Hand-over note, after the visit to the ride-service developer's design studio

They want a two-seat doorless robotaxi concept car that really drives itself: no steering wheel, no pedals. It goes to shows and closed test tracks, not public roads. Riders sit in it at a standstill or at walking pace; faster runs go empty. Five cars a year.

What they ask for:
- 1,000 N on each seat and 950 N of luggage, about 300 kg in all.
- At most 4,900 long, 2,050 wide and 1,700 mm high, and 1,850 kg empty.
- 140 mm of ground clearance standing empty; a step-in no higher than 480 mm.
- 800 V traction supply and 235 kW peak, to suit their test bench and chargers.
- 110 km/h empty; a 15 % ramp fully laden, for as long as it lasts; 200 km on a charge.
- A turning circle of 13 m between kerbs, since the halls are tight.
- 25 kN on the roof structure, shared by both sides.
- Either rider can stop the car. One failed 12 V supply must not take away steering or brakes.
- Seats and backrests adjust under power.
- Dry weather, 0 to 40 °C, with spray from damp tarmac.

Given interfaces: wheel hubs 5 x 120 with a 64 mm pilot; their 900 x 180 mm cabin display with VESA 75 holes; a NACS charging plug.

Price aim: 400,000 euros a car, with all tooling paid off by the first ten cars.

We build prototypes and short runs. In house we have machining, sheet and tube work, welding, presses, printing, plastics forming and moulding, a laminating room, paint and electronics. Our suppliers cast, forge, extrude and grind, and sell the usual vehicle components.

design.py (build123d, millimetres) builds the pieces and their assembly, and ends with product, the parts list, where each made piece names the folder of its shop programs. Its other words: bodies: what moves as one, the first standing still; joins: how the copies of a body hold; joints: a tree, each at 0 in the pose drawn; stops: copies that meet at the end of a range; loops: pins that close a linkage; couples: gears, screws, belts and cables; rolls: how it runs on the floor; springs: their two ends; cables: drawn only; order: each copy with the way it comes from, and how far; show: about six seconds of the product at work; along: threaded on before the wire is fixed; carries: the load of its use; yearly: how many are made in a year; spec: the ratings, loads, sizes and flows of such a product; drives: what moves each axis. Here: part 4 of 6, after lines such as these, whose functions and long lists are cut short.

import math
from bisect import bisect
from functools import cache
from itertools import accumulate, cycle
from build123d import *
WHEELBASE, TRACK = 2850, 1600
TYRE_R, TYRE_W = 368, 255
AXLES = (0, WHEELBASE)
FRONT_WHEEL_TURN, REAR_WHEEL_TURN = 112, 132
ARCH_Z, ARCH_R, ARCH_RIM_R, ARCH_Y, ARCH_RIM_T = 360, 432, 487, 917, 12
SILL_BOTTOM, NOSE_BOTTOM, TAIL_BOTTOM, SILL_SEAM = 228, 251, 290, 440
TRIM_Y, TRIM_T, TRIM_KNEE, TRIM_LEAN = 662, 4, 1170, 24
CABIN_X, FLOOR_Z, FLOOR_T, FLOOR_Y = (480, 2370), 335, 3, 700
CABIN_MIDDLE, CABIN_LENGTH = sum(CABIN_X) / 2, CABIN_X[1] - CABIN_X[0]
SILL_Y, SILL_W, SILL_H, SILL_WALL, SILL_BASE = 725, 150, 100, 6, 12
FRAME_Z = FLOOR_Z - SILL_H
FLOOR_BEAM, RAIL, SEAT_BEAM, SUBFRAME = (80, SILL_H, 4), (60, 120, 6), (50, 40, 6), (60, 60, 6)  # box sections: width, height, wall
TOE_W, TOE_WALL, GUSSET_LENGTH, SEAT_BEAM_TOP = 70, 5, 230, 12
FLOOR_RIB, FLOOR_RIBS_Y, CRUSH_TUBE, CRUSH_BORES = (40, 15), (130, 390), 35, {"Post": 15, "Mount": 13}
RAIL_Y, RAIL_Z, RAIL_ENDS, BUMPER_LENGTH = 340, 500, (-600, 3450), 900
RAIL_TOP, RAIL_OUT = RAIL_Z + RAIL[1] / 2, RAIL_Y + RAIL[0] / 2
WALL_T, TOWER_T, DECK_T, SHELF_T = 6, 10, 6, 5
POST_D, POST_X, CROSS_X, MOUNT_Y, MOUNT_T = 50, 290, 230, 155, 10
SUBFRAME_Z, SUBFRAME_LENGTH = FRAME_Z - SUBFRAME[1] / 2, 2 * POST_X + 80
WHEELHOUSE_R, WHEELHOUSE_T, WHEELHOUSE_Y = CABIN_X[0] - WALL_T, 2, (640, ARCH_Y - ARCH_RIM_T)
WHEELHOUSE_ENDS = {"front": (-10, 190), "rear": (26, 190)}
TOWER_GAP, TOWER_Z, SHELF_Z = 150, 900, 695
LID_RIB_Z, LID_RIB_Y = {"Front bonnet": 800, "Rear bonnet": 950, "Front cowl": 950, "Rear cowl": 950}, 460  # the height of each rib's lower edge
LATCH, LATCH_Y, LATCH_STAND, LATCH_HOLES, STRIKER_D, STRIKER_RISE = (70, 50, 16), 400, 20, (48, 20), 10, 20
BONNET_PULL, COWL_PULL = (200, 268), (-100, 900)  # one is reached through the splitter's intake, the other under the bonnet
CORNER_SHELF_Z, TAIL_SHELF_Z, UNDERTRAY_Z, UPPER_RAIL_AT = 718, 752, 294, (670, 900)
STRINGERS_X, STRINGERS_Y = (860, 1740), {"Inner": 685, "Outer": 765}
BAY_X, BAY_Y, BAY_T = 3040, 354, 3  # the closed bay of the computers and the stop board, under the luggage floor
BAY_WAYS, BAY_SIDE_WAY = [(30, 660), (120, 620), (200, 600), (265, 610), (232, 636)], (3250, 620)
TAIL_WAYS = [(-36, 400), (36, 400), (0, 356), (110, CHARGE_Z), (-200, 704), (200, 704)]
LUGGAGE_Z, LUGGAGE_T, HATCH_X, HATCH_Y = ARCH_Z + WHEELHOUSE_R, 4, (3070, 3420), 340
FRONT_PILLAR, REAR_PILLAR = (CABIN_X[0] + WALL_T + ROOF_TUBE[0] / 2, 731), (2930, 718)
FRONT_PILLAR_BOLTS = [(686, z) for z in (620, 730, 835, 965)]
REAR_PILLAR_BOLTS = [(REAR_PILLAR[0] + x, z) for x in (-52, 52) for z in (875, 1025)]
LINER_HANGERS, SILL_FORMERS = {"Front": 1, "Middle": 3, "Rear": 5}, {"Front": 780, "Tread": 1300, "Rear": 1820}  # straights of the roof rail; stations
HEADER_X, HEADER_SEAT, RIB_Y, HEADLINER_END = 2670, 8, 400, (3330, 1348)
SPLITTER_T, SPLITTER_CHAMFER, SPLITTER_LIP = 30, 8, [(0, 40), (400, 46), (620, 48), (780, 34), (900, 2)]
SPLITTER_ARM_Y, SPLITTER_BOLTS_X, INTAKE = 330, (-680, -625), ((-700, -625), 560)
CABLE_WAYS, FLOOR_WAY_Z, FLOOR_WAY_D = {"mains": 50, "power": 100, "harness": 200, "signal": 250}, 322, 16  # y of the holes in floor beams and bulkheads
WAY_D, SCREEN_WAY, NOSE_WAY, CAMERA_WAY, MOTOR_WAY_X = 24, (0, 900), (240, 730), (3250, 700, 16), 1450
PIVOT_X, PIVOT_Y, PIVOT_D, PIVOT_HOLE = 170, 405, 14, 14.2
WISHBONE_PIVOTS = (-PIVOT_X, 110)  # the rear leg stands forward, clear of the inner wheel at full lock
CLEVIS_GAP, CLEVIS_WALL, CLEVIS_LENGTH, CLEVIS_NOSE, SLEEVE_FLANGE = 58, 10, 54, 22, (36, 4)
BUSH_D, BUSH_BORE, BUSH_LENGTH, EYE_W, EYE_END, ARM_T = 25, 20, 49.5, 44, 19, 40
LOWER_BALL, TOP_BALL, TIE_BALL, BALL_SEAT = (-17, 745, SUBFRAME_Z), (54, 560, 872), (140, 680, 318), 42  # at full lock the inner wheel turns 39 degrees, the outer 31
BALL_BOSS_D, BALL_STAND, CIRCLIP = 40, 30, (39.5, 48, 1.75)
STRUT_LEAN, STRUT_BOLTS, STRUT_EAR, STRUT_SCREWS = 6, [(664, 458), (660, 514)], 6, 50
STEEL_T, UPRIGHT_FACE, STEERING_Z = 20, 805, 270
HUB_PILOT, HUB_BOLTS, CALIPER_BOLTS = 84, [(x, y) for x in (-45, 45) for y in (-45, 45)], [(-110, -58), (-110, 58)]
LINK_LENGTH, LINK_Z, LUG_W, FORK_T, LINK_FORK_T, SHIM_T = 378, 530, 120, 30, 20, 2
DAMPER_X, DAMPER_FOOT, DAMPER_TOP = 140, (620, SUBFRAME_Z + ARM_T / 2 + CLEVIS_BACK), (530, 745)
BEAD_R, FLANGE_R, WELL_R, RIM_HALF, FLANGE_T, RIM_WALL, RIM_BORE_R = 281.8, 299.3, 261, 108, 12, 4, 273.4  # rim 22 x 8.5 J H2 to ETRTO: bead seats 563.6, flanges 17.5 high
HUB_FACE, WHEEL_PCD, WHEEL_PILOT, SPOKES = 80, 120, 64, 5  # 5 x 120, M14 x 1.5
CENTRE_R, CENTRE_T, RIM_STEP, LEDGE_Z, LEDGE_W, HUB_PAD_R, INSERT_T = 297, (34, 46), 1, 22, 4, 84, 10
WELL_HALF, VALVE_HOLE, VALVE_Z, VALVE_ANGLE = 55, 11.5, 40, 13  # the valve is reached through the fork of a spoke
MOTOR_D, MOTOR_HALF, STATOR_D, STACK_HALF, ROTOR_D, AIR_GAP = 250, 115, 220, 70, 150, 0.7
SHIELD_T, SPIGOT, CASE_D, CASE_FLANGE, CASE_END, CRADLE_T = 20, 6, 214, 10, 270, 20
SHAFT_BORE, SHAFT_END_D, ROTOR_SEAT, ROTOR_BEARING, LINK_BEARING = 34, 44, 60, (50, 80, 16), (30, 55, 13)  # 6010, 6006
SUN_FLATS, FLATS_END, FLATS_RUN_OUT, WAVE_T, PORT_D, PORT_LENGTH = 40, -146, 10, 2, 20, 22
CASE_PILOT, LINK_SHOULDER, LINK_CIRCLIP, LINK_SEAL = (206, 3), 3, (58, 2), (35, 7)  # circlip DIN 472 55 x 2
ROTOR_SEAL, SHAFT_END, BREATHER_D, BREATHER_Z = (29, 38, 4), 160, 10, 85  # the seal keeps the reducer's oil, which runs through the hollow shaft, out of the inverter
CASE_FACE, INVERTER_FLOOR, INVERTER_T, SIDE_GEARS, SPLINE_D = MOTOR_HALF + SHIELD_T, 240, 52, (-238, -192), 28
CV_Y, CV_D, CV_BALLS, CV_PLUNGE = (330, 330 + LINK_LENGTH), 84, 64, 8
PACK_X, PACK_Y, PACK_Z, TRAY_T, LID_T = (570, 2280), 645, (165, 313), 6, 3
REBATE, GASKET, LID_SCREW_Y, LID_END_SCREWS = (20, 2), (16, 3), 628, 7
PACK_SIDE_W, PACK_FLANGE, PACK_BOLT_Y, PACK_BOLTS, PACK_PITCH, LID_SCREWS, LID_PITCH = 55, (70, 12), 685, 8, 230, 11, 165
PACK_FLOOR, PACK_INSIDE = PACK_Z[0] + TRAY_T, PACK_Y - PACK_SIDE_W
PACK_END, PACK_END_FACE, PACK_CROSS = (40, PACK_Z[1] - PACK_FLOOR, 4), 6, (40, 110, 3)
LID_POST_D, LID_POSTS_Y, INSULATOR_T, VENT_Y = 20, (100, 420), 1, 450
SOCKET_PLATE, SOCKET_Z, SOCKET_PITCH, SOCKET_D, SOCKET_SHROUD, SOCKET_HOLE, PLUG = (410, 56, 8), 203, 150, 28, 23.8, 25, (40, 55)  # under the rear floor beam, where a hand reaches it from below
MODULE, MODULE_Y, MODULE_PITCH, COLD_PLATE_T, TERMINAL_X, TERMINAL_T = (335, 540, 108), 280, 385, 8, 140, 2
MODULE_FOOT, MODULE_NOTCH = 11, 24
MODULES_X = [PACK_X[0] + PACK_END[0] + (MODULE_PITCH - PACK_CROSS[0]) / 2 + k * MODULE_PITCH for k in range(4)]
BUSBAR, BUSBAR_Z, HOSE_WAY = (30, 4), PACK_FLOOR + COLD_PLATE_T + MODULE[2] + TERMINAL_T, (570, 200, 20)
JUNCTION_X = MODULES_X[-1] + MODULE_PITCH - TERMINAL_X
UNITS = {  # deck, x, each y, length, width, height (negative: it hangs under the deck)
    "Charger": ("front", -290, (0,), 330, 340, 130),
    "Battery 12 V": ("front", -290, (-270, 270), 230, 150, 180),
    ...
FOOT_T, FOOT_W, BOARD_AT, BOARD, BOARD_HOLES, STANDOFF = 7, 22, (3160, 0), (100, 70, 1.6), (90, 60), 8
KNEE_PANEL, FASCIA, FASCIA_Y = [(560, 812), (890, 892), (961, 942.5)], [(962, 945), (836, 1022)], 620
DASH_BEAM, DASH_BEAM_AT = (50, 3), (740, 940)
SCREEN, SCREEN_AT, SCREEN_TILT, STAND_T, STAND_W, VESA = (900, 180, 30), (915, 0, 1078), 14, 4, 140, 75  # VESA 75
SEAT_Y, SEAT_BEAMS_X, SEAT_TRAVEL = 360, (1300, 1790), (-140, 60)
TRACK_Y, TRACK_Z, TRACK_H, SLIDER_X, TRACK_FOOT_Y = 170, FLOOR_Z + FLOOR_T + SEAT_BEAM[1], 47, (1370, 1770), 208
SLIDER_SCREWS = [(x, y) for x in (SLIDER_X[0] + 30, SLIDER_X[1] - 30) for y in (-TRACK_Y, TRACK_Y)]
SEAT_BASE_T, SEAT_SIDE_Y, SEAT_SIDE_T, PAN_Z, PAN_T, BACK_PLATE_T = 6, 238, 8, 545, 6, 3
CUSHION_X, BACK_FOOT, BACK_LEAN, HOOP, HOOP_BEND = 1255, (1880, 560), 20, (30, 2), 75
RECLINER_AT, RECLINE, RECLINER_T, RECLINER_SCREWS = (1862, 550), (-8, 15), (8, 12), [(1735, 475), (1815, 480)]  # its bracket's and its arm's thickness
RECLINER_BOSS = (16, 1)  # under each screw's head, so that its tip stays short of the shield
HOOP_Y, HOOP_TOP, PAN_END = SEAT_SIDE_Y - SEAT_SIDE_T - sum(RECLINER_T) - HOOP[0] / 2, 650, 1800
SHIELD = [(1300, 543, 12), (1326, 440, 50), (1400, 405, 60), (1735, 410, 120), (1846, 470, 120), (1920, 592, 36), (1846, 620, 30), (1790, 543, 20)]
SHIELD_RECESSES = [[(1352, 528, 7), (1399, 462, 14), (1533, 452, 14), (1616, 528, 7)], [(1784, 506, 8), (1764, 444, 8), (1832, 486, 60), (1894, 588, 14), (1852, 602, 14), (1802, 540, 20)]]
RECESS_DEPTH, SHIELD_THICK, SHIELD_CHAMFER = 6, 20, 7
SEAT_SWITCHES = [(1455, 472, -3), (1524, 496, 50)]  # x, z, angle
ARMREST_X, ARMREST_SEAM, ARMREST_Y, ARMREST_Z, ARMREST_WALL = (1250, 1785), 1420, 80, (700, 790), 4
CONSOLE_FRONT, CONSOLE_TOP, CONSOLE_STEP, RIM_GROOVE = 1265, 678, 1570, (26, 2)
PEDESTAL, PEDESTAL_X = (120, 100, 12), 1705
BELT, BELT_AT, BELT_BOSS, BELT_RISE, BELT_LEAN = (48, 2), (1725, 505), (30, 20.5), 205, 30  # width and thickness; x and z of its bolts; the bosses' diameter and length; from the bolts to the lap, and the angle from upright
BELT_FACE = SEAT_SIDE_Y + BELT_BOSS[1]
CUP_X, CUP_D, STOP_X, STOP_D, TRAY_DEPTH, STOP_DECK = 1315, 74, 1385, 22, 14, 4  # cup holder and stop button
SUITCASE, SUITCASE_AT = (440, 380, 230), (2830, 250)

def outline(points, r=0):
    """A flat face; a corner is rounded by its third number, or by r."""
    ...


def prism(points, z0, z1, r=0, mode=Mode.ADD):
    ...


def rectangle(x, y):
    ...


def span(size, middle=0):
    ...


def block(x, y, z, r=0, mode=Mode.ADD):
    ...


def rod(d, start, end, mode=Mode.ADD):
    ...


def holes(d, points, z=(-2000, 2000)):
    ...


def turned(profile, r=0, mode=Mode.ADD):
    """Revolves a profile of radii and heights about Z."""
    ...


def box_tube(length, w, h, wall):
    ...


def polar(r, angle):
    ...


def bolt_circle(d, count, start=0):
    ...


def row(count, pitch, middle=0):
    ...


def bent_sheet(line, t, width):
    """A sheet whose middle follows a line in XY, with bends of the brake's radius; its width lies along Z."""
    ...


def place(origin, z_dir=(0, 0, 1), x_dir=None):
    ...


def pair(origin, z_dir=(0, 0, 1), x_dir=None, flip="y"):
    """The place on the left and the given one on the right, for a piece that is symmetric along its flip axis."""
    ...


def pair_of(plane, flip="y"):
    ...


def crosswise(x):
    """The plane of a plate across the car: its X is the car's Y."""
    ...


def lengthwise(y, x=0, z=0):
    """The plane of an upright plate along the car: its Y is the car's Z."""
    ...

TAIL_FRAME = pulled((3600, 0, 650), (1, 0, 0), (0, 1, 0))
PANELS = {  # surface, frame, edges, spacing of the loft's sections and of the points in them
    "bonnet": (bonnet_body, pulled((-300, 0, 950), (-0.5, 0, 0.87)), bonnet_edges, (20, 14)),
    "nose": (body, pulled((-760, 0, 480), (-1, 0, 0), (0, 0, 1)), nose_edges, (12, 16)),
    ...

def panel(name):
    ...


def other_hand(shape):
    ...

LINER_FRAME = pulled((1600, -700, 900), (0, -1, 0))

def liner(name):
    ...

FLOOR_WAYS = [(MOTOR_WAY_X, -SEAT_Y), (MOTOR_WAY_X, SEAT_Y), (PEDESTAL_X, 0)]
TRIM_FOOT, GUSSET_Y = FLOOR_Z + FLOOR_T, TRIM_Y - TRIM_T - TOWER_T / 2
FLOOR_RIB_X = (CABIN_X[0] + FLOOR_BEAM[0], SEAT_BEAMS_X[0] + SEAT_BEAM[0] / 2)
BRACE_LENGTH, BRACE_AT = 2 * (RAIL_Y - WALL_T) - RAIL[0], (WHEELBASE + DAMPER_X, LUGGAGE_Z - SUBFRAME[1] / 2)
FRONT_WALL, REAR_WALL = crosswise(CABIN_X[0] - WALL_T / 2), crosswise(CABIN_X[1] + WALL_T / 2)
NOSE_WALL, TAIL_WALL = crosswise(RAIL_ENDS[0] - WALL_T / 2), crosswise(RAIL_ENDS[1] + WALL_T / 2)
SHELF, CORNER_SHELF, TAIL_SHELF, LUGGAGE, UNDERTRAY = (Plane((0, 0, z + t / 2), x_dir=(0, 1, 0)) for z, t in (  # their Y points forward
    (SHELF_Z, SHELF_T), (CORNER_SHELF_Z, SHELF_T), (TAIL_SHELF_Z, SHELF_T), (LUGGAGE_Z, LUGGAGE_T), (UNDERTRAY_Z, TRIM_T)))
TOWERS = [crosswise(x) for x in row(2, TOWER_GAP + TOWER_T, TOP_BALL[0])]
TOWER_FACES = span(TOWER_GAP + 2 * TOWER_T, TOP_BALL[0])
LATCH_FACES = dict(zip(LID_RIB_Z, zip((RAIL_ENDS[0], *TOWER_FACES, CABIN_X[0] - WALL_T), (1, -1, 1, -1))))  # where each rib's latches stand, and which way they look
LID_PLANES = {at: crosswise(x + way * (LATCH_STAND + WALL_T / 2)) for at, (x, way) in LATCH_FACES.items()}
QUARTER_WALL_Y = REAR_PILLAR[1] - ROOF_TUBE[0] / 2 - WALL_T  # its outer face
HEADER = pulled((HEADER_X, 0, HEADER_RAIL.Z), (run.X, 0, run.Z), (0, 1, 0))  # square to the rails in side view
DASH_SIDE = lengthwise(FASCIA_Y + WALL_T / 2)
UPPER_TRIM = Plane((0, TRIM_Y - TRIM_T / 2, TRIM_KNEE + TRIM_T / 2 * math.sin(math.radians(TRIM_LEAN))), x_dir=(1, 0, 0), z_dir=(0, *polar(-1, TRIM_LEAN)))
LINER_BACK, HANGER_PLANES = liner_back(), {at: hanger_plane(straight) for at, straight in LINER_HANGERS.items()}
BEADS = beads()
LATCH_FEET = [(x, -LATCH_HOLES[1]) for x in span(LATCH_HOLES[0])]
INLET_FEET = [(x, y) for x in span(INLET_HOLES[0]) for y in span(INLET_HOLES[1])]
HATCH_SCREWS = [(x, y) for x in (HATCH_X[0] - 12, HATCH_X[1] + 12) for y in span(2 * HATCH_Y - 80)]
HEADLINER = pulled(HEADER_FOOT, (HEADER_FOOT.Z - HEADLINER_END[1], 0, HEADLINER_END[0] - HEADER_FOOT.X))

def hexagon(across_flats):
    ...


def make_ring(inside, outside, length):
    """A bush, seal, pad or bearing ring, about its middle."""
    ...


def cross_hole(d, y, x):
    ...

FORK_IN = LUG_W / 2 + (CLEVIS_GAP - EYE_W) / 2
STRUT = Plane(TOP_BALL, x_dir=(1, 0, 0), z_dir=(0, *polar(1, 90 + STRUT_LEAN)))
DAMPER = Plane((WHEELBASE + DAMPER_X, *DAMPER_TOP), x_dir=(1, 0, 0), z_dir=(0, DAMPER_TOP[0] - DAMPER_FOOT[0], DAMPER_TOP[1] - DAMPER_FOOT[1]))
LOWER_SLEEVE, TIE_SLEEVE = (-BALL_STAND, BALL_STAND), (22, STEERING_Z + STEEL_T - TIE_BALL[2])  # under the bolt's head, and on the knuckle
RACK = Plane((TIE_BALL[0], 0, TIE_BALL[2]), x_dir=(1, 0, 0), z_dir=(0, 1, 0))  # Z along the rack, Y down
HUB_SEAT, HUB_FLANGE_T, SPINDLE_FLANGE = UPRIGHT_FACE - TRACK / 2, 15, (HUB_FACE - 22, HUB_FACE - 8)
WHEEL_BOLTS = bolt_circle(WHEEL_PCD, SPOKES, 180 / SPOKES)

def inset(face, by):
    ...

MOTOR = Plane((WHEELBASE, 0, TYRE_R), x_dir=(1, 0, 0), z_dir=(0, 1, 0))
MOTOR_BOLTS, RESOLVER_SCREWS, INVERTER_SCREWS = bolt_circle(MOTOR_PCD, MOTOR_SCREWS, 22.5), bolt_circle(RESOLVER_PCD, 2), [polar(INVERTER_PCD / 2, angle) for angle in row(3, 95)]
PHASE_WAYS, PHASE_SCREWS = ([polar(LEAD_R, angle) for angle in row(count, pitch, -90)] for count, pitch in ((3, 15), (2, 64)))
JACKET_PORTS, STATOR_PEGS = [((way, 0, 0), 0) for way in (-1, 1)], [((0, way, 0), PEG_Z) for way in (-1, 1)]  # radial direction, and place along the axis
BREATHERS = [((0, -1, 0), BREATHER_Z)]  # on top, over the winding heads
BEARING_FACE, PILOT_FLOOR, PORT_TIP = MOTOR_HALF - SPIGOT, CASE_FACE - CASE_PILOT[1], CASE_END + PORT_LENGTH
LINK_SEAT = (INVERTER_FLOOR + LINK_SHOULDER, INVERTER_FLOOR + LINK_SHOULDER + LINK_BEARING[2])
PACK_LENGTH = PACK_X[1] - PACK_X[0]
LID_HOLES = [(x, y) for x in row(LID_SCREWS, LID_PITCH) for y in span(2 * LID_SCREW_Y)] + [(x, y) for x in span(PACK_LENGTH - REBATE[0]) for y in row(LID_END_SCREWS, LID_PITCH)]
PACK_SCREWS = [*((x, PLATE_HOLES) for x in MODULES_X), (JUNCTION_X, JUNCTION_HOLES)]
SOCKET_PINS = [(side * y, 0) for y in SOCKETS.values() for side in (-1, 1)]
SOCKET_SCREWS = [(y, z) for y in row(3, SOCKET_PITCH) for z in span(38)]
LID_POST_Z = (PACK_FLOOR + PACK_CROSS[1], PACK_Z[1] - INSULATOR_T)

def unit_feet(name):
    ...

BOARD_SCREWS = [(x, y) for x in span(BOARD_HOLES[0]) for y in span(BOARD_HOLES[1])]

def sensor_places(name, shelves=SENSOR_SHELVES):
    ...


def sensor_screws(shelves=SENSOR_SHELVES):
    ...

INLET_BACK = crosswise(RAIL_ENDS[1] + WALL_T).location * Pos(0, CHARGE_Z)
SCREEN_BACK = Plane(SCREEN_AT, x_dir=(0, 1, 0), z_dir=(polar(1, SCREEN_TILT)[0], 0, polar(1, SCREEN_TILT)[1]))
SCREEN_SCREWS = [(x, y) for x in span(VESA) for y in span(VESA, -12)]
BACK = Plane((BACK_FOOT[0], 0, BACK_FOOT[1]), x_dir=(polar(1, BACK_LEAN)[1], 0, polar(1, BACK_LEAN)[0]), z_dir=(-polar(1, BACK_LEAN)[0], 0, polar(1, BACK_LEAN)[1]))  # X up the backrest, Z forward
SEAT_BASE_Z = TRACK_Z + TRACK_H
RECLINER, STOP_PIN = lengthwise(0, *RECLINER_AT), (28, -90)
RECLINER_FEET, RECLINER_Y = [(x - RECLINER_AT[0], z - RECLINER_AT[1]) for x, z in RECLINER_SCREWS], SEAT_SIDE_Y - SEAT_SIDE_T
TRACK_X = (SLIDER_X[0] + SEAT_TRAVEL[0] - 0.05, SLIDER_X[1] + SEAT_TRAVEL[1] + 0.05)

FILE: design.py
@cache
def make_seat_track():
    with BuildPart() as piece:
        for y in (-TRACK_Y, TRACK_Y):
            block((TRACK_X[0] - 8, TRACK_X[1] + 8), span(44, y), (0, 32))
            block(TRACK_X, span(34.2, y), (4, 26.2), mode=Mode.SUBTRACT)
            block(TRACK_X, span(20.2, y), (4, 32), mode=Mode.SUBTRACT)
        for x in SEAT_BEAMS_X:
            for side in (-1, 1):
                block(span(36, x), span(32, side * (TRACK_FOOT_Y)), (0, 4))
                holes(9, [(x, side * TRACK_FOOT_Y)])
        block(span(30, MOTOR_WAY_X), span(2 * TRACK_Y - 44), (0, 16))
        rod(44, (MOTOR_WAY_X, -70, 14), (MOTOR_WAY_X, 70, 14))  # motor and worm
    return piece.part


@cache
def make_seat_slider():
    with BuildPart() as piece:
        for y in (-TRACK_Y, TRACK_Y):
            block(SLIDER_X, span(34, y), (4.1, 26.1))
            block(SLIDER_X, span(20, y), (26.1, TRACK_H))
        block(span(30, sum(SLIDER_X) / 2), span(2 * TRACK_Y), (TRACK_H - 6, TRACK_H))
        holes(8, SLIDER_SCREWS, (TRACK_H - 18, TRACK_H))
    return piece.part


@cache
def make_shield_left():
    with BuildPart() as piece:
        prism(SHIELD, 0, SHIELD_THICK)
        chamfer(piece.edges().group_by(Axis.Z)[-1], SHIELD_CHAMFER)
        for recess in SHIELD_RECESSES:
            prism(recess, SHIELD_THICK - RECESS_DEPTH, SHIELD_THICK, mode=Mode.SUBTRACT)
        holes(5, [(x, z) for x, z, _ in SEAT_SWITCHES])
        holes(BELT_BOSS[0] + 8, [BELT_AT])  # clears the boss and its weld
    return piece.part


@cache
def make_shield_right():
    return other_hand(make_shield_left())


@cache
def make_seat_switch():
    with BuildPart() as piece:
        block(span(58), span(16), (0, 14), 7)
        fillet(piece.edges().group_by(Axis.Z)[-1], 3)
    return piece.part


def armrest_hull(x, mode=Mode.ADD, wall=0):
    """The armrest's boat-shaped body between two stations."""
    (front, back), (low, top) = ARMREST_X, ARMREST_Z
    side = [(front + wall, top + 20), (front + wall, top - 36, 24), (front + 80, low + wall, 90), (back - wall, low + wall, 16), (back - wall, top + 20)]
    plan = outline(rectangle((front + wall, back - wall), span(2 * (ARMREST_Y - wall))), 36 - wall)
    hull = Solid.extrude(Pos(0, 0, low) * plan, (0, 0, top - low)).intersect(Solid.extrude(Plane.XZ.offset(-100) * outline(side), (0, -200, 0)))
    add(hull.solid().intersect(Solid.make_box(x[1] - x[0], 200, 200, Plane((x[0], -100, low - 50)))).solid(), mode=mode)


@cache
def make_armrest_nose():
    top = ARMREST_Z[1]
    with BuildPart() as piece:
        armrest_hull((ARMREST_X[0], ARMREST_SEAM))
        rim = outline(rectangle(ARMREST_X, span(2 * ARMREST_Y)), 36)
        extrude(Pos(0, 0, top - RIM_GROOVE[0]) * inset(rim, -1).cut(inset(rim, RIM_GROOVE[1])), RIM_GROOVE[1], dir=(0, 0, 1), mode=Mode.SUBTRACT)
        block((ARMREST_X[0] + 14, ARMREST_SEAM - 12), span(2 * ARMREST_Y - 24), (top - TRAY_DEPTH, top), 26, Mode.SUBTRACT)
        holes(CUP_D, [(CUP_X, 0)], (top - 56, top))
        holes(STOP_D + 0.5, [(STOP_X, 0)], (top - 60, top))
        block((STOP_X - 22, ARMREST_SEAM), span(56), (top - 66, top - TRAY_DEPTH - STOP_DECK), mode=Mode.SUBTRACT)
    return piece.part


@cache
def make_armrest_body():
    with BuildPart() as piece:
        armrest_hull((ARMREST_SEAM, ARMREST_X[1]))
        block((ARMREST_SEAM + 12, PEDESTAL_X - PEDESTAL[0] / 2 - 10), span(2 * ARMREST_Y - 28), (ARMREST_Z[0] + ARMREST_WALL, ARMREST_Z[1]), 10, Mode.SUBTRACT)
        block(span(PEDESTAL[0] + 0.3, PEDESTAL_X), span(PEDESTAL[1] + 0.3), (ARMREST_Z[0], ARMREST_Z[1] - 20), mode=Mode.SUBTRACT)
        rod(10, (ARMREST_SEAM, 0, ARMREST_Z[1] - 52), (ARMREST_SEAM + 20, 0, ARMREST_Z[1] - 52), mode=Mode.SUBTRACT)
        block((ARMREST_SEAM + 100, PEDESTAL_X - 20), span(16), (ARMREST_Z[1] - 30, ARMREST_Z[1]), mode=Mode.SUBTRACT)
    return piece.part


@cache
def make_console():
    """Stands on the front seat beam and against the pedestal, under the armrest; hollow, with a tray in its top."""
    back = PEDESTAL_X - PEDESTAL[0] / 2
    with BuildPart() as piece:
        prism([(back, -ARMREST_Y + 8), (back, ARMREST_Y - 8), (CONSOLE_FRONT, ARMREST_Y, 36), (CONSOLE_FRONT, -ARMREST_Y, 36)], TRACK_Z, ARMREST_Z[0] - 1)
        block((CONSOLE_FRONT, CONSOLE_STEP), span(2 * ARMREST_Y), (CONSOLE_TOP, ARMREST_Z[0]), mode=Mode.SUBTRACT)
        prism([(back - ARMREST_WALL, -ARMREST_Y + 12), (back - ARMREST_WALL, ARMREST_Y - 12), *((CONSOLE_FRONT + ARMREST_WALL, side * (ARMREST_Y - ARMREST_WALL), 32) for side in (1, -1))],
              TRACK_Z, CONSOLE_TOP - TRAY_DEPTH - ARMREST_WALL, mode=Mode.SUBTRACT)
        block((CONSOLE_FRONT + 14, CONSOLE_STEP - 12), span(2 * ARMREST_Y - 34), (CONSOLE_TOP - TRAY_DEPTH, CONSOLE_TOP), 24, Mode.SUBTRACT)
    return piece.part


PEDESTAL_Z = (TRIM_FOOT, ARMREST_Z[1] - 20)


@cache
def make_pedestal():
    with BuildPart() as piece:
        box_tube(PEDESTAL_Z[1] - PEDESTAL_Z[0], *PEDESTAL)
    return piece.part


@cache
def make_belt_boss():
    """Welded to the seat's side and tapped for the belt's bolt; it reaches through the shield."""
    return make_ring(10, *BELT_BOSS)


@cache
def make_lap_belt():
    """Closed over the empty seat; X across it, Y from the bolts up to the lap."""
    (width, t), y = BELT, BELT_FACE + BELT[1] / 2
    with BuildPart() as piece:
        bent_sheet([(-y, -22), (-y, BELT_RISE), (y, BELT_RISE), (y, -22)], t, width)
        cross_hole(11, 0, span(2 * y + 10))
        block(span(70), (BELT_RISE, BELT_RISE + 18), span(54), 4)  # buckle
    return piece.part


@cache
def make_stop_button():
    with BuildPart() as piece:
        turned([(0, -36), (9, -36), (9, -14), (STOP_D / 2, -14), (STOP_D / 2, 0), (15, 0), (15, 9, 4), (0, 11)])
    return piece.part


@cache
def make_stop_nut():
    with BuildPart() as piece:
        prism(hexagon(26), -5, 0)
        holes(STOP_D, [(0, 0)])
    return piece.part


@cache
def make_suitcase():
    length, width, height = SUITCASE
    with BuildPart() as piece:
        block(span(length), span(width), (0, height))
        fillet(piece.edges(), 30)
        with Locations((0, 0, height)), GridLocations(1, 34, 1, 9):
            Box(length, 12, 8, mode=Mode.SUBTRACT)
        for y in span(width - 90):
            for z in (40, height - 34):
                rod(26, (4 - length / 2, y, z), (-length / 2 - 26, y, z))
                rod(52, (-length / 2 - 32, y - 20, z), (-length / 2 - 32, y + 20, z))
    return piece.part


# ---------------------------------------------------------------- where every copy stands: left before right, front before rear
UP, DOWN, FORWARD, REARWARD, OUT, IN = (0, 0, 1), (0, 0, -1), (-1, 0, 0), (1, 0, 0), (0, 1, 0), (0, -1, 0)
ARM_PIVOTS = [(x, PIVOT_Y, SUBFRAME_Z) for x in (*WISHBONE_PIVOTS, *span(2 * PIVOT_X, WHEELBASE))]
LINK_PIVOT, OUTER_PIVOTS = (WHEELBASE, PIVOT_Y, LINK_Z), [(WHEELBASE, PIVOT_Y + LINK_LENGTH, z) for z in (SUBFRAME_Z, LINK_Z)]
DAMPER_PIVOTS = [(WHEELBASE + DAMPER_X, *p) for p in (DAMPER_FOOT, DAMPER_TOP)]
BUMPERS_X = [end + way * (WALL_T + RAIL[0] / 2) for end, way in zip(RAIL_ENDS, (-1, 1))]
SWITCH_Y = SEAT_Y + SEAT_SIDE_Y + SHIELD_THICK - RECESS_DEPTH
MOUNTS_X = (CROSS_X, WHEELBASE - CROSS_X, WHEELBASE + CROSS_X)
HUBS = [at for axle in AXLES for at in pair((axle, TRACK / 2, TYRE_R), OUT)]
WHEELS = [hub * Rot(0, 0, turn) for hub, turn in zip(HUBS, (FRONT_WHEEL_TURN, FRONT_WHEEL_TURN, REAR_WHEEL_TURN, REAR_WHEEL_TURN))]
MOTOR_ENDS = [MOTOR.location * Rot(0, 180, 0), MOTOR.location]
SOCKET_FACE, PACK_FITTINGS = crosswise(PACK_X[1]).location * Pos(0, SOCKET_Z), [(HOSE_WAY[0], (0, 1)), (VENT_Y, (1,))]
LATCHES = [place((x, y, LID_RIB_Z[at] + STRIKER_RISE), (way, 0, 0), (0, way, 0)) for at, (x, way) in LATCH_FACES.items() for y in span(2 * LATCH_Y)]


def beam(x, z):
    return Pos(x, 0, z) * Rot(0, 0, 90)


def along_x(points, off=0):
    """On pivots that lie along the car, so far from their middle and facing away from it."""
    return [at for x, y, z in points for at in pair((x + off, y, z), FORWARD if off < 0 else REARWARD)]


def from_both_ends(points, gap=CLEVIS_GAP):
    return [at for point in points for off in span(gap) for at in along_x([point], off)]


def on_each(places, points, z, way=UP):
    return [at * place((x, y, z), way) for at in places for x, y in points]


def on_pillars(front, rear, way):
    """At the roof frame's eight bolts on each side."""
    return ([at for y, z in FRONT_PILLAR_BOLTS for at in pair((front, y, z), (way, 0, 0))] + [at for x, z in REAR_PILLAR_BOLTS for at in pair((x, rear, z), (0, way, 0))])


def axle_line(y):
    return pair((WHEELBASE, y, TYRE_R), OUT)


def on_housing(where):
    return [MOTOR.location * place(Vector(way) * MOTOR_D / 2 + (0, 0, z), way) for way, z in where]


def under_subframe(points):
    return [at for x, y in points for at in pair((x, y, FRAME_Z - SUBFRAME[1]), DOWN)]


def in_seats(places):
    return [Pos(0, y, 0) * at for y in (-SEAT_Y, SEAT_Y) for at in places]


def through_floor_beams():
    """Each grommet passes a bulkhead and the floor beam against it."""
    return along_x([(x, y, FLOOR_WAY_Z) for x in span(CABIN_LENGTH + WALL_T - FLOOR_BEAM[0], CABIN_MIDDLE) for y in CABLE_WAYS.values()])


def on_pack_ends(y, ends=(0, 1)):
    return [at for end in ends for at in along_x([(CABIN_MIDDLE, y, HOSE_WAY[1])], span(PACK_LENGTH)[end])]


def unit_places(name):
    _, x, ys, *_, height = UNITS[name]
    return [place((x, y, RAIL_TOP + DECK_T)) if height > 0 else place((x, y, RAIL_TOP), DOWN) for y in ys]


PLACES = {
    # skin
    "Bonnet": [PANELS["bonnet"][1].location],
    "Nose": [PANELS["nose"][1].location],
    "Roof": [PANELS["roof"][1].location],
    "Tail": [PANELS["tail"][1].location],
    "Dash top": [PANELS["dash top"][1].location],
    "Cowl cover": [PANELS["cowl cover"][1].location],
    "Wing left": [PANELS["wing"][1].location],
    "Wing right": pair_of(PANELS["wing"][1])[:1],
    "Roof arch left": [PANELS["arch"][1].location],
    "Roof arch right": pair_of(PANELS["arch"][1])[:1],
    "Quarter left": [PANELS["quarter"][1].location],
    "Quarter right": pair_of(PANELS["quarter"][1])[:1],
    "Sill cover left": [PANELS["sill"][1].location],
    "Sill cover right": pair_of(PANELS["sill"][1])[:1],
    "Lamp lens left": [PANELS["lens"][1].location],
    "Lamp lens right": pair_of(PANELS["lens"][1])[:1],
    "Tail lens": [TAIL_FRAME.location],
    "Arch trim left": [PANELS["arch trim"][1].location],
    "Arch trim right": pair_of(PANELS["arch trim"][1])[:1],
    "Front liner left": [LINER_FRAME.location],
    "Front liner right": pair_of(LINER_FRAME)[:1],
    "Head liner left": [LINER_FRAME.location],
    "Head liner right": pair_of(LINER_FRAME)[:1],
    "Rear liner left": [LINER_FRAME.location],
    "Rear liner right": pair_of(LINER_FRAME)[:1],
    "Tread liner left": [LINER_FRAME.location],
    "Tread liner right": pair_of(LINER_FRAME)[:1],
    "Front arch rim": pair_of(lengthwise(ARCH_Y - ARCH_RIM_T / 2, 0, ARCH_Z), "z"),
    "Rear arch rim": pair_of(lengthwise(ARCH_Y - ARCH_RIM_T / 2, WHEELBASE, ARCH_Z), "z"),
    "Splitter": [Pos(0, 0, NOSE_BOTTOM - 1 - SPLITTER_T)],
    "Undertray": [UNDERTRAY.location],
    "Splitter bolt": [at for x in SPLITTER_BOLTS_X for at in pair((x, SPLITTER_ARM_Y, NOSE_BOTTOM - 1 - SPLITTER_T), DOWN)],
    "Front arch fillet": [place((0, -WHEELHOUSE_Y[1], ARCH_Z), OUT) * Rot(0, 0, -sum(WHEELHOUSE_ENDS["front"])), lengthwise(WHEELHOUSE_Y[1], 0, ARCH_Z).location],
    "Rear arch fillet": [place((WHEELBASE, -WHEELHOUSE_Y[1], ARCH_Z), OUT) * Rot(0, 0, -sum(WHEELHOUSE_ENDS["rear"])), lengthwise(WHEELHOUSE_Y[1], WHEELBASE, ARCH_Z).location],
    "Front bonnet bead": [LID_PLANES["Front bonnet"].location],
    "Rear bonnet bead": [LID_PLANES["Rear bonnet"].location],
    "Front cowl bead": [LID_PLANES["Front cowl"].location],
    "Rear cowl bead": [LID_PLANES["Rear cowl"].location],
    "Dash bead": [FRONT_WALL.location],
    "Header bead": [HEADER.location],
    "Luggage bead": [LUGGAGE.location],
    "Tail shelf bead": [TAIL_SHELF.location],
    "Hem bead": [UNDERTRAY.location],
    "Nose bead left": pair_of(NOSE_WALL)[:1],
    "Nose bead right": [NOSE_WALL.location],
    "Inner tread bead left": pair_of(lengthwise(STRINGERS_Y["Inner"]))[:1],
    "Inner tread bead right": [lengthwise(STRINGERS_Y["Inner"]).location],
    "Outer tread bead left": pair_of(lengthwise(STRINGERS_Y["Outer"]))[:1],
    "Outer tread bead right": [lengthwise(STRINGERS_Y["Outer"]).location],
    "Rail bead left": [Location()],
    "Rail bead right": [Location()],
    "Trim bead left": [Location()],
    "Trim bead right": [Location()],
    "Lens cord left": [Location()],
    "Lens cord right": [Location()],
    "Brow cord left": [Location()],
    "Brow cord right": [Location()],
    "Nose cord left": [Location()],
    "Nose cord right": [Location()],
    "Roof cord left": [Location()],
    "Roof cord right": [Location()],
    "Tail cord left": [Location()],
    "Tail cord right": [Location()],
    "Upper band cord": [Location()],
    "Lower band cord": [Location()],
    "Seam bead left": [Location()],
    "Seam bead right": [Location()],
    "Flat bead": [at for at, *_ in BEADS["Flat bead"]],
    "Tapered bead": [at for at, *_ in BEADS["Tapered bead"]],
    "Wedge bead": [at for at, *_ in BEADS["Wedge bead"]],
    "Fillet bead": [at for at, *_ in BEADS["Fillet bead"]],
    # frame
    "Sill": pair((CABIN_MIDDLE, SILL_Y, FRAME_Z), flip="x"),
    "Floor beam": [beam(x, FRAME_Z + SILL_H / 2) for x in row(2, CABIN_LENGTH - FLOOR_BEAM[0], CABIN_MIDDLE)],
    "Floor": [Pos(CABIN_MIDDLE, 0, FLOOR_Z + FLOOR_T / 2)],
    "Seat beam": [beam(x, TRACK_Z - SEAT_BEAM[1] / 2) for x in SEAT_BEAMS_X],
    "Front bulkhead": [FRONT_WALL.location],
    "Rear bulkhead": [REAR_WALL.location],
    "Toe beam": [beam(x, TRIM_FOOT) for x in row(2, CABIN_LENGTH - TOE_W, CABIN_MIDDLE)],
    "Gusset": [at for x, way in zip(CABIN_X, (1, -1)) for at in pair((x, GUSSET_Y, TRIM_FOOT), (0, -way, 0), (way, 0, 0), "z")],
    "Floor rib": [at for y in FLOOR_RIBS_Y for at in pair((sum(FLOOR_RIB_X) / 2, y, FLOOR_Z - FLOOR_RIB[1] / 2))],
    "Damper brace": [beam(*BRACE_AT)],
    "Brace cap": pair((BRACE_AT[0], (BRACE_LENGTH + WALL_T) / 2, BRACE_AT[1]), OUT),
    "Splitter arm": pair_of(lengthwise(SPLITTER_ARM_Y), "z"),
    "Front bonnet rib": [LID_PLANES["Front bonnet"].location],
    "Rear bonnet rib": [LID_PLANES["Rear bonnet"].location],
    "Front cowl rib": [LID_PLANES["Front cowl"].location],
    "Rear cowl rib": [LID_PLANES["Rear cowl"].location],
    "Latch": LATCHES,
    "Striker": LATCHES,
    "Latch screw": on_each(LATCHES, LATCH_FEET, FOOT_T),
    "Release pull": [place((RAIL_ENDS[0] - WALL_T, *BONNET_PULL), FORWARD), place((TOWER_FACES[1] - TOWER_T, *COWL_PULL), FORWARD)],
    "Rail": [at for end, wall in zip(RAIL_ENDS, (CABIN_X[0] - WALL_T, CABIN_X[1] + WALL_T)) for at in pair(((end + wall) / 2, RAIL_Y, RAIL_Z))],
    "Post": [at for axle in AXLES for x in (-POST_X, POST_X) for at in pair((axle + x, RAIL_Y, FRAME_Z))],
    "Nose former": [NOSE_WALL.location],
    "Tail former": [TAIL_WALL.location],
    "Bumper beam": [beam(x, RAIL_Z) for x in BUMPERS_X],
    "Lamp shelf": [SHELF.location],
    "Corner shelf": pair_of(CORNER_SHELF, "z"),
    "Tail shelf": [TAIL_SHELF.location],
    "Front tower frame": [TOWERS[0].location],
    "Rear tower frame": [TOWERS[1].location],
    "Upper rail": pair(((TOWER_FACES[1] + CABIN_X[0] - WALL_T) / 2, *UPPER_RAIL_AT)),
    "Strut plate": pair((*TOP_BALL[:2], TOWER_Z + TOWER_T / 2), flip="x"),
    "Damper cheek": [at for x in row(2, CLEVIS_GAP + TOWER_T, WHEELBASE + DAMPER_X) for at in pair_of(crosswise(x), "z")],
    "Luggage floor": [LUGGAGE.location],
    "Bay front": [crosswise(BAY_X + BAY_T / 2).location],
    "Bay side": pair_of(lengthwise(BAY_Y + BAY_T / 2), "z"),
    "Quarter wall": pair_of(lengthwise(QUARTER_WALL_Y - TOWER_T / 2), "z"),
    "Wall rib": [at for x in span(190, REAR_PILLAR[0]) for at in pair_of(crosswise(x), "z")],
    "Front wheelhouse": pair_of(lengthwise(sum(WHEELHOUSE_Y) / 2, 0, ARCH_Z), "z"),
    "Rear wheelhouse": pair_of(lengthwise(sum(WHEELHOUSE_Y) / 2, WHEELBASE, ARCH_Z), "z"),
    "Roof rail left": [Location()],
    "Roof rail right": [Location()],
    "Front pillar plate": pair_of(crosswise(CABIN_X[0] + WALL_T / 2), "z"),
    "Rear pillar plate": pair_of(lengthwise(QUARTER_WALL_Y + WALL_T / 2), "z"),
    "Pillar bolt": on_pillars(CABIN_X[0] + WALL_T, QUARTER_WALL_Y + WALL_T, 1),
    "Pillar nut": on_pillars(CABIN_X[0] - WALL_T, QUARTER_WALL_Y - TOWER_T, -1),
    "Front liner hanger": pair_of(HANGER_PLANES["Front"], "z"),
    "Middle liner hanger": pair_of(HANGER_PLANES["Middle"], "z"),
    "Rear liner hanger": pair_of(HANGER_PLANES["Rear"], "z"),
    "Front sill former": pair_of(crosswise(SILL_FORMERS["Front"]), "z"),
    "Tread sill former": pair_of(crosswise(SILL_FORMERS["Tread"]), "z"),
    "Rear sill former": pair_of(crosswise(SILL_FORMERS["Rear"]), "z"),
    "Inner stringer": pair_of(lengthwise(STRINGERS_Y["Inner"]), "z"),
    "Outer stringer": pair_of(lengthwise(STRINGERS_Y["Outer"]), "z"),
    "Roof header": [HEADER.location],
    "Roof rib": pair_of(lengthwise(RIB_Y), "z"),
    "Front deck": [Pos(0, 0, RAIL_TOP + DECK_T / 2)],
    "Cowl deck": [Pos(0, 0, RAIL_TOP + DECK_T / 2)],
    "Rear deck": [Pos(0, 0, RAIL_TOP + DECK_T / 2)],
    "Link clevis": pair(LINK_PIVOT, flip="x"),
    # subframes and suspension
    "Subframe side": [at for axle in AXLES for at in pair((axle, RAIL_Y, SUBFRAME_Z))],
    "Subframe cross": [beam(axle + x, SUBFRAME_Z) for axle in AXLES for x in (-CROSS_X, CROSS_X)],
    "Arm clevis": [at for point in ARM_PIVOTS for at in pair(point, flip="x")],
    "Post tube": [at for axle in AXLES for x in (-POST_X, POST_X) for at in pair((axle + x, RAIL_Y, SUBFRAME_Z))],
    "Mount tube": [at for axle in AXLES for x in (-CROSS_X, CROSS_X) for at in pair((axle + x, MOUNT_Y, SUBFRAME_Z))],
    "Subframe bolt": under_subframe((axle + x, RAIL_Y) for axle in AXLES for x in (-POST_X, POST_X)),
    "Wishbone": pair((0, PIVOT_Y, SUBFRAME_Z), flip="z"),
    "Rear arm": pair((WHEELBASE, PIVOT_Y, SUBFRAME_Z), flip="z"),
    "Damper clevis": pair(DAMPER_PIVOTS[0], (0, -1, 0), flip="z"),
    "Camber link": pair(LINK_PIVOT, flip="z"),
    "Arm bush": along_x(ARM_PIVOTS),
    "Link bush": along_x([LINK_PIVOT]),
    "Upright bush": along_x(OUTER_PIVOTS[:1], FORK_IN - CLEVIS_GAP / 2) + along_x(OUTER_PIVOTS[:1], CLEVIS_GAP / 2 - FORK_IN) + along_x(OUTER_PIVOTS[1:]),
    "Pivot sleeve": from_both_ends(ARM_PIVOTS + [LINK_PIVOT, DAMPER_PIVOTS[1]]),
    "Pivot bolt": along_x(ARM_PIVOTS + [LINK_PIVOT, DAMPER_PIVOTS[1]], CLEVIS_GAP / 2 + CLEVIS_WALL),
    "Pivot nut": along_x(ARM_PIVOTS + [LINK_PIVOT, DAMPER_PIVOTS[1]], -(CLEVIS_GAP / 2 + CLEVIS_WALL)),
    "Damper sleeve": from_both_ends(DAMPER_PIVOTS[:1]),
    "Damper bolt": along_x(DAMPER_PIVOTS[:1], CLEVIS_GAP / 2 + CLEVIS_WALL),
    "Damper nut": along_x(DAMPER_PIVOTS[:1], -(CLEVIS_GAP / 2 + CLEVIS_WALL)),
    "Fork sleeve": from_both_ends(OUTER_PIVOTS[:1], 2 * FORK_IN),
    "Fork bolt": along_x(OUTER_PIVOTS[:1], FORK_IN + FORK_T),
    "Fork nut": along_x(OUTER_PIVOTS[:1], -(FORK_IN + FORK_T)),
    "Link sleeve": from_both_ends(OUTER_PIVOTS[1:]),
    "Link bolt": along_x(OUTER_PIVOTS[1:], CLEVIS_GAP / 2 + LINK_FORK_T),
    "Link nut": along_x(OUTER_PIVOTS[1:], -(CLEVIS_GAP / 2 + LINK_FORK_T)),
    "Front upright": pair_of(lengthwise(UPRIGHT_FACE - STEEL_T / 2, 0, TYRE_R), "z"),
    "Steering arm": pair((0, 0, STEERING_Z + STEEL_T / 2), flip="z"),
    "Ball boss": pair((*LOWER_BALL[:2], (LOWER_BALL[2] + BALL_STAND + STEERING_Z) / 2)),
    "Strut arm": pair_of(crosswise(TOP_BALL[0]), "z"),
    "Rear upright": pair_of(lengthwise(PIVOT_Y + LINK_LENGTH, WHEELBASE, TYRE_R), "z"),
    "Hub shim": pair_of(lengthwise(UPRIGHT_FACE - SHIM_T / 2, WHEELBASE, TYRE_R), "z"),
    "Strut tube": pair_of(STRUT, "x"),
    "Strut rod": pair_of(STRUT, "x"),
    "Strut spring": pair_of(STRUT, "x"),
    "Top mount": pair(TOP_BALL, flip="x"),

    "Top mount screw": [at for x, y in bolt_circle(2 * STRUT_SCREWS, 3, 90) for at in pair((TOP_BALL[0] + x, TOP_BALL[1] + y, TOWER_Z + TOWER_T))],
    "Strut bolt": along_x([(TOP_BALL[0], *p) for p in STRUT_BOLTS], STEEL_T / 2 + STRUT_EAR + 0.1),
    "Strut nut": along_x([(TOP_BALL[0], *p) for p in STRUT_BOLTS], -STEEL_T / 2 - STRUT_EAR - 0.1),
    "Damper tube": pair_of(DAMPER, "x"),
    "Damper rod": pair_of(DAMPER, "x"),
    "Damper spring": pair_of(DAMPER, "x"),
    "Ball seat": pair(LOWER_BALL),
    "Circlip": pair((*LOWER_BALL[:2], LOWER_BALL[2] - (ARM_T + CIRCLIP[2]) / 2 - 0.05)),
    "Lower ball": pair(LOWER_BALL),
    "Lower ball bolt": pair((*LOWER_BALL[:2], LOWER_BALL[2] + LOWER_SLEEVE[0]), DOWN),
    # steering
    "Rack housing": [RACK.location],
    "Rack bar": [RACK.location],
    "Tie rod": pair(TIE_BALL, flip="x"),
    "Tie rod ball": pair(TIE_BALL),
    "Tie rod bolt": pair((*TIE_BALL[:2], TIE_BALL[2] + TIE_SLEEVE[0])),
    "Mount pad": [at for x in MOUNTS_X for at in pair((x, MOUNT_Y, FRAME_Z + MOUNT_T / 2))],
    "Rack bolt": under_subframe([(MOUNTS_X[0], MOUNT_Y)]),
    "Cradle bolt": under_subframe((x, MOUNT_Y) for x in MOUNTS_X[1:]),
    # hubs, brakes and wheels
    "Hub ring": HUBS,
    "Hub spindle": WHEELS,
    "Brake disc": WHEELS,
    "Front caliper": HUBS[:2],
    "Rear caliper": HUBS[2:],
    "Front hub bolt": on_each(HUBS[:2], HUB_BOLTS, HUB_SEAT - STEEL_T, DOWN),
    "Front caliper bolt": on_each(HUBS[:2], CALIPER_BOLTS, HUB_SEAT - STEEL_T, DOWN),
    "Rear hub bolt": on_each(HUBS[2:], HUB_BOLTS, HUB_SEAT - SHIM_T - ARM_T, DOWN),
    "Rear caliper bolt": on_each(HUBS[2:], CALIPER_BOLTS, HUB_SEAT - SHIM_T - ARM_T, DOWN),
    "Wheel barrel": WHEELS,
    "Wheel centre": [at * Pos(0, 0, HUB_FACE) for at in WHEELS],
    "Wheel insert": [at * Pos(0, 0, HUB_FACE + LEDGE_Z + INSERT_T / 2) * Rot(0, 0, 360 * k / SPOKES) for at in WHEELS for k in range(SPOKES)],
    "Centre cap": [at * Pos(0, 0, HUB_FACE) for at in WHEELS],
    "Tyre": WHEELS,
    "Valve": [at * place((*polar(WELL_R - RIM_WALL, VALVE_ANGLE), VALVE_Z), (*polar(-1, VALVE_ANGLE), 0)) for at in WHEELS],
    "Wheel bolt": on_each(WHEELS, WHEEL_BOLTS, HUB_FACE + LEDGE_Z),
    # drive unit
    "Motor housing": [MOTOR.location],
    "End shield": [at * Pos(0, 0, MOTOR_HALF) for at in MOTOR_ENDS],
    "Stator": [MOTOR.location],
    "Rotor": [MOTOR.location],
    "Rotor shaft": [MOTOR.location],
    "Rotor seal": [MOTOR.location * Pos(0, 0, SHAFT_END - ROTOR_SEAL[2] / 2)],
    "Rotor bearing outer": [at * Pos(0, 0, BEARING_FACE + ROTOR_BEARING[2] / 2 - off) for at, off in zip(MOTOR_ENDS, (WAVE_T, 0))],
    "Link bearing outer": [MOTOR.location * Pos(0, 0, sum(LINK_SEAT) / 2)],
    "Rotor bearing inner": [at * Pos(0, 0, BEARING_FACE + ROTOR_BEARING[2] / 2 - off) for at, off in zip(MOTOR_ENDS, (WAVE_T, 0))],
    "Link bearing inner": [MOTOR.location * Pos(0, 0, sum(LINK_SEAT) / 2)],
    "Wave washer": [MOTOR_ENDS[0] * Pos(0, 0, BEARING_FACE + ROTOR_BEARING[2] - WAVE_T / 2)],
    "Stator peg": on_housing(STATOR_PEGS),
    "Hose nipple": on_housing(JACKET_PORTS),
    "Breather": on_housing(BREATHERS),
    "Shaft seal": [MOTOR.location * Pos(0, 0, CASE_END - LINK_SEAL[1] / 2)],
    "Bearing circlip": [MOTOR.location * Pos(0, 0, LINK_SEAT[1] + LINK_CIRCLIP[1] / 2 + 0.05)],
    "Reducer case": [MOTOR.location],
    "Sun gear": [MOTOR.location],
    "Planet carrier": [MOTOR.location],
    "Side gear": [MOTOR.location * place((0, 0, z), way) for z, way in zip(SIDE_GEARS, (UP, DOWN))],
    "Inverter housing": [MOTOR.location],
    "Inverter": [MOTOR.location],
    "Inverter screw": on_each([MOTOR.location], INVERTER_SCREWS, CASE_END),
    "Phase block": [MOTOR.location],
    "Resolver stator": [MOTOR.location],
    "Resolver rotor": [MOTOR.location * Pos(0, 0, PILOT_FLOOR + 12)],
    "Resolver screw": on_each([MOTOR.location], RESOLVER_SCREWS, PILOT_FLOOR + 4) + on_each([MOTOR.location], PHASE_SCREWS, PILOT_FLOOR + FOOT_T),
    "Cradle": pair_of(lengthwise(MOUNT_Y, WHEELBASE, TYRE_R), "z"),
    "Motor screw": on_each(MOTOR_ENDS, MOTOR_BOLTS, MOUNT_Y + CRADLE_T / 2),
    "Inner joint left": axle_line(CV_Y[0])[:1],
    "Inner joint right": axle_line(CV_Y[0])[1:],
    "Inner cage": axle_line(CV_Y[0]),
    "Half shaft": axle_line(sum(CV_Y) / 2),
    "Outer cage": axle_line(CV_Y[1]),
    "Outer joint": [at * Pos(0, 0, CV_Y[1] - TRACK / 2) for at in WHEELS[2:]],
    "Hub nut": [at * Pos(0, 0, SPINDLE_FLANGE[0] + 6) for at in WHEELS[2:]],
    # battery
    "Pack tray": [Pos(CABIN_MIDDLE, 0, PACK_Z[0] + TRAY_T / 2)],
    "Pack side": pair((CABIN_MIDDLE, 0, 0), flip="x"),
    "Pack end": [Pos(PACK_X[0] + PACK_END[0] / 2, 0) * Rot(0, 0, 90)],
    "Socket end": [Pos(PACK_X[1] - PACK_END[0] / 2, 0) * Rot(0, 0, -90)],
    "Pack cross member": [beam(x + MODULE_PITCH / 2, PACK_FLOOR + PACK_CROSS[1] / 2) for x in MODULES_X[:-1]],
    "Lid post": [at for x in MODULES_X[:-1] for y in LID_POSTS_Y for at in pair((x + MODULE_PITCH / 2, y, LID_POST_Z[0]))],
    "Cold plate": [Pos(x, 0, PACK_FLOOR + COLD_PLATE_T / 2) for x in MODULES_X],
    "Module": [at for x in MODULES_X for at in pair((x, MODULE_Y, PACK_FLOOR + COLD_PLATE_T))],
    "Module screw": [at for x, points in PACK_SCREWS for at in on_each([Pos(x, 0)], points, PACK_FLOOR + COLD_PLATE_T + MODULE_FOOT)],
    "Junction block": [Pos(JUNCTION_X, 0, PACK_FLOOR)],
    "Busbar": [at for x in MODULES_X for at in pair((x + MODULE_PITCH / 2, MODULE_Y, BUSBAR_Z + BUSBAR[1] / 2))],
    "Cross busbar": [beam(MODULES_X[0] - TERMINAL_X, BUSBAR_Z + BUSBAR[1] / 2)],
    "Terminal screw": [at for x in [JUNCTION_X, *(x + dx for x in MODULES_X for dx in (-TERMINAL_X, TERMINAL_X))] for at in pair((x, MODULE_Y, BUSBAR_Z + BUSBAR[1]))],
    "Socket plate": [SOCKET_FACE],
    "Pack plug": [SOCKET_FACE * Pos(*at) for at in SOCKET_PINS],
    "Socket screw": on_each([SOCKET_FACE], SOCKET_SCREWS, SOCKET_PLATE[2]),
    "Hose coupling": on_pack_ends(*PACK_FITTINGS[0]),
    "Pack vent": on_pack_ends(*PACK_FITTINGS[1]),
    "Fitting nut": [at * place((0, 0, -PACK_END[0]), DOWN) for fitting in PACK_FITTINGS for at in on_pack_ends(*fitting)],
    "Lid gasket": [Pos(CABIN_MIDDLE, 0, PACK_Z[1] - REBATE[1] + GASKET[1] / 2)],
    "Pack lid": [Pos(CABIN_MIDDLE, 0, PACK_Z[1] + LID_T / 2)],
    "Lid insulator": [Pos(CABIN_MIDDLE, 0, PACK_Z[1] - INSULATOR_T / 2)],
    "Lid screw": on_each([Pos(CABIN_MIDDLE, 0)], LID_HOLES, PACK_Z[1] + LID_T),
    "Pack bolt": [at for x in row(PACK_BOLTS, PACK_PITCH, CABIN_MIDDLE) for at in pair((x, PACK_BOLT_Y, FRAME_Z - PACK_FLANGE[1]), DOWN)],
    # equipment
    "Charger": unit_places("Charger"),
    "Battery 12 V": unit_places("Battery 12 V"),
    "Zone controller": unit_places("Zone controller"),
    "Radiator": unit_places("Radiator"),
    "Heat pump": unit_places("Heat pump"),
    "Air unit": unit_places("Air unit"),
    "Brake actuator": unit_places("Brake actuator"),
    "Computer": unit_places("Computer"),
    "Charge inlet": [INLET_BACK],
    "Charge flap": [INLET_BACK],
    "Unit screw": [at for name in UNITS for at in on_each(unit_places(name), unit_feet(name), FOOT_T)] + on_each([INLET_BACK], INLET_FEET, FOOT_T),
    "Stop board": [Pos(*BOARD_AT, RAIL_TOP + DECK_T + STANDOFF)],
    "Board spacer": on_each([Pos(*BOARD_AT)], BOARD_SCREWS, RAIL_TOP + DECK_T),
    "Board screw": on_each([Pos(*BOARD_AT)], BOARD_SCREWS, RAIL_TOP + DECK_T + STANDOFF + BOARD[2]),
    "Lidar": sensor_places("Lidar"),
    "Radar": sensor_places("Radar"),
    "Camera": sensor_places("Camera"),
    "Lamp": sensor_places("Lamp"),
    "Sensor screw": sensor_screws(),
    "Rear camera": [HEADLINER.location * place((620, y, 0), UP, FORWARD) for y in (-440, 440)],
    "Harness grommet": through_floor_beams(),
    "Hose grommet": along_x([(x + MODULE_PITCH / 2, *HOSE_WAY[:2]) for x in MODULES_X[:-1]]),
    "Wall grommet": [FRONT_WALL.location * Pos(*SCREEN_WAY), *along_x([(NOSE_WALL.origin.X, *NOSE_WAY)]), *on_each([TAIL_WALL.location], TAIL_WAYS, 0)],
    "Floor grommet": [Pos(x, y, FLOOR_Z + FLOOR_T / 2) for x, y in FLOOR_WAYS],
    "Bay grommet": along_x([(BAY_X + BAY_T / 2, *way) for way in BAY_WAYS]) + pair((BAY_SIDE_WAY[0], BAY_Y + BAY_T / 2, BAY_SIDE_WAY[1]), OUT),
    "Luggage grommet": pair((*CAMERA_WAY[:2], LUGGAGE.origin.Z)),
    "Bumper plug": [at for x in BUMPERS_X for at in pair((x, BUMPER_LENGTH / 2, RAIL_Z), OUT)],
    "Subframe plug": [at for axle in AXLES for x in span(SUBFRAME_LENGTH) for at in along_x([(axle, RAIL_Y, SUBFRAME_Z)], x)],
    # cabin
    "Hatch cover": [Pos(0, 0, LUGGAGE_Z + LUGGAGE_T + TRIM_T / 2)],
    "Hatch screw": on_each([Location()], HATCH_SCREWS, LUGGAGE_Z + LUGGAGE_T + TRIM_T),
    "Kick trim": pair_of(lengthwise(TRIM_Y - TRIM_T / 2), "z"),
    "Quarter trim": pair_of(lengthwise(TRIM_Y - TRIM_T / 2), "z"),
    "Upper trim": pair_of(UPPER_TRIM, "z"),
    "Headliner": [HEADLINER.location * Pos(0, 0, -TRIM_T / 2)],
    "Footwell": [lengthwise(0).location],
    "Dash bracket": pair_of(DASH_SIDE, "z"),
    "Dash beam": [lengthwise(0, *DASH_BEAM_AT).location],
    "Screen bracket": pair_of(lengthwise(STAND_W / 2 - 20), "z"),
    "Knee panel": [lengthwise(0).location],
    "Fascia": [place(((x0 + x1) / 2, 0, (z0 + z1) / 2), (z1 - z0, 0, x0 - x1)) for (x0, z0), (x1, z1) in [FASCIA]],
    "Dash cap left": [lengthwise(-FASCIA_Y - WALL_T).location],
    "Dash cap right": [lengthwise(FASCIA_Y + WALL_T).location],
    "Screen stand": [lengthwise(0).location],
    "Screen": [SCREEN_BACK.location],
    "Display": [SCREEN_BACK.location * Pos(0, 0, SCREEN[2] - 0.5)],
    "Screen screw": on_each([SCREEN_BACK.location], SCREEN_SCREWS, -STAND_T, DOWN),
    "Seat track": in_seats([Pos(0, 0, TRACK_Z)]),
    "Seat slider": in_seats([Pos(0, 0, TRACK_Z)]),
    "Track screw": in_seats([Pos(x, y, TRACK_Z + 4) for x in SEAT_BEAMS_X for y in (-TRACK_FOOT_Y, TRACK_FOOT_Y)]),
    "Seat base": in_seats([Pos(0, 0, SEAT_BASE_Z + SEAT_BASE_T / 2)]),
    "Seat screw": on_each(in_seats([Location()]), SLIDER_SCREWS, SEAT_BASE_Z + SEAT_BASE_T),
    "Seat side": in_seats(pair_of(lengthwise(SEAT_SIDE_Y - SEAT_SIDE_T / 2), "z")),
    "Seat pan": in_seats([Pos(0, 0, PAN_Z - PAN_T / 2)]),
    "Recliner": in_seats([RECLINER.location]),
    "Recliner arm": in_seats(pair_of(lengthwise(HOOP_Y + (HOOP[0] + RECLINER_T[1] - 0.1) / 2, *RECLINER_AT), "z")),
    "Recliner screw": in_seats([at for x, z in RECLINER_SCREWS for at in pair((x, RECLINER_Y - RECLINER_T[0] - RECLINER_BOSS[1], z), IN)]),
    "Back hoop": in_seats([BACK.location * Pos(0, 0, -BACK_PLATE_T - HOOP[0] / 2)]),
    "Back plate": in_seats([BACK.location * Pos(0, 0, -BACK_PLATE_T / 2)]),
    "Back shell": in_seats([BACK.location * place((0, 0, -BACK_PLATE_T - 0.1), DOWN)]),
    "Cushion": in_seats([Pos(CUSHION_X, 0, PAN_Z)]),
    "Backrest": in_seats([BACK.location]),
    "Shield left": in_seats([lengthwise(-SEAT_SIDE_Y).location]),
    "Shield right": in_seats(pair_of(lengthwise(-SEAT_SIDE_Y))[:1]),
    "Seat switch": [at for x, z, angle in SEAT_SWITCHES for at in pair((x, SWITCH_Y, z), (0, 1, 0), (polar(1, angle)[0], 0, polar(1, angle)[1]))],
    "Pedestal": [place((PEDESTAL_X, 0, sum(PEDESTAL_Z) / 2), (0, 1, 0), UP)],
    "Console": [Location()],
    "Armrest body": [Location()],
    "Armrest nose": [Location()],
    "Arm pad": [Pos(ARMREST_SEAM, 0, ARMREST_Z[1])],
    "Stop button": [Pos(STOP_X, 0, ARMREST_Z[1] - TRAY_DEPTH)],
    "Button nut": [Pos(STOP_X, 0, ARMREST_Z[1] - TRAY_DEPTH - STOP_DECK)],
    "Belt boss": in_seats(pair((BELT_AT[0], SEAT_SIDE_Y + BELT_BOSS[1] / 2, BELT_AT[1]), OUT)),
    "Lap belt": in_seats([place((BELT_AT[0], 0, BELT_AT[1]), (polar(1, BELT_LEAN)[0], 0, polar(1, BELT_LEAN)[1]), OUT)]),
    "Belt bolt": in_seats(pair((BELT_AT[0], BELT_FACE + BELT[1], BELT_AT[1]), OUT)),
    "Suitcase": [Pos(*SUITCASE_AT, LUGGAGE_Z + LUGGAGE_T)],
}

if __name__ == "__main__":
    assembly = Compound(children=[
        *[at * panel("bonnet") for at in PLACES["Bonnet"]],  # Bonnet
        *[at * panel("nose") for at in PLACES["Nose"]],  # Nose
        *[at * panel("roof") for at in PLACES["Roof"]],  # Roof
        *[at * panel("tail") for at in PLACES["Tail"]],  # Tail
        *[at * panel("dash top") for at in PLACES["Dash top"]],  # Dash top
        *[at * panel("cowl cover") for at in PLACES["Cowl cover"]],  # Cowl cover
        *[at * panel("wing") for at in PLACES["Wing left"]],  # Wing left
        *[at * other_hand(panel("wing")) for at in PLACES["Wing right"]],  # Wing right
        *[at * panel("arch") for at in PLACES["Roof arch left"]],  # Roof arch left
        *[at * other_hand(panel("arch")) for at in PLACES["Roof arch right"]],  # Roof arch right
        *[at * panel("quarter") for at in PLACES["Quarter left"]],  # Quarter left
        *[at * other_hand(panel("quarter")) for at in PLACES["Quarter right"]],  # Quarter right
        *[at * panel("sill") for at in PLACES["Sill cover left"]],  # Sill cover left
        *[at * other_hand(panel("sill")) for at in PLACES["Sill cover right"]],  # Sill cover right
        *[at * panel("lens") for at in PLACES["Lamp lens left"]],  # Lamp lens left
        *[at * other_hand(panel("lens")) for at in PLACES["Lamp lens right"]],  # Lamp lens right
        *[at * panel("tail lens") for at in PLACES["Tail lens"]],  # Tail lens
        *[at * panel("arch trim") for at in PLACES["Arch trim left"]],  # Arch trim left
        *[at * other_hand(panel("arch trim")) for at in PLACES["Arch trim right"]],  # Arch trim right
        *[at * liner("front") for at in PLACES["Front liner left"]],  # Front liner left
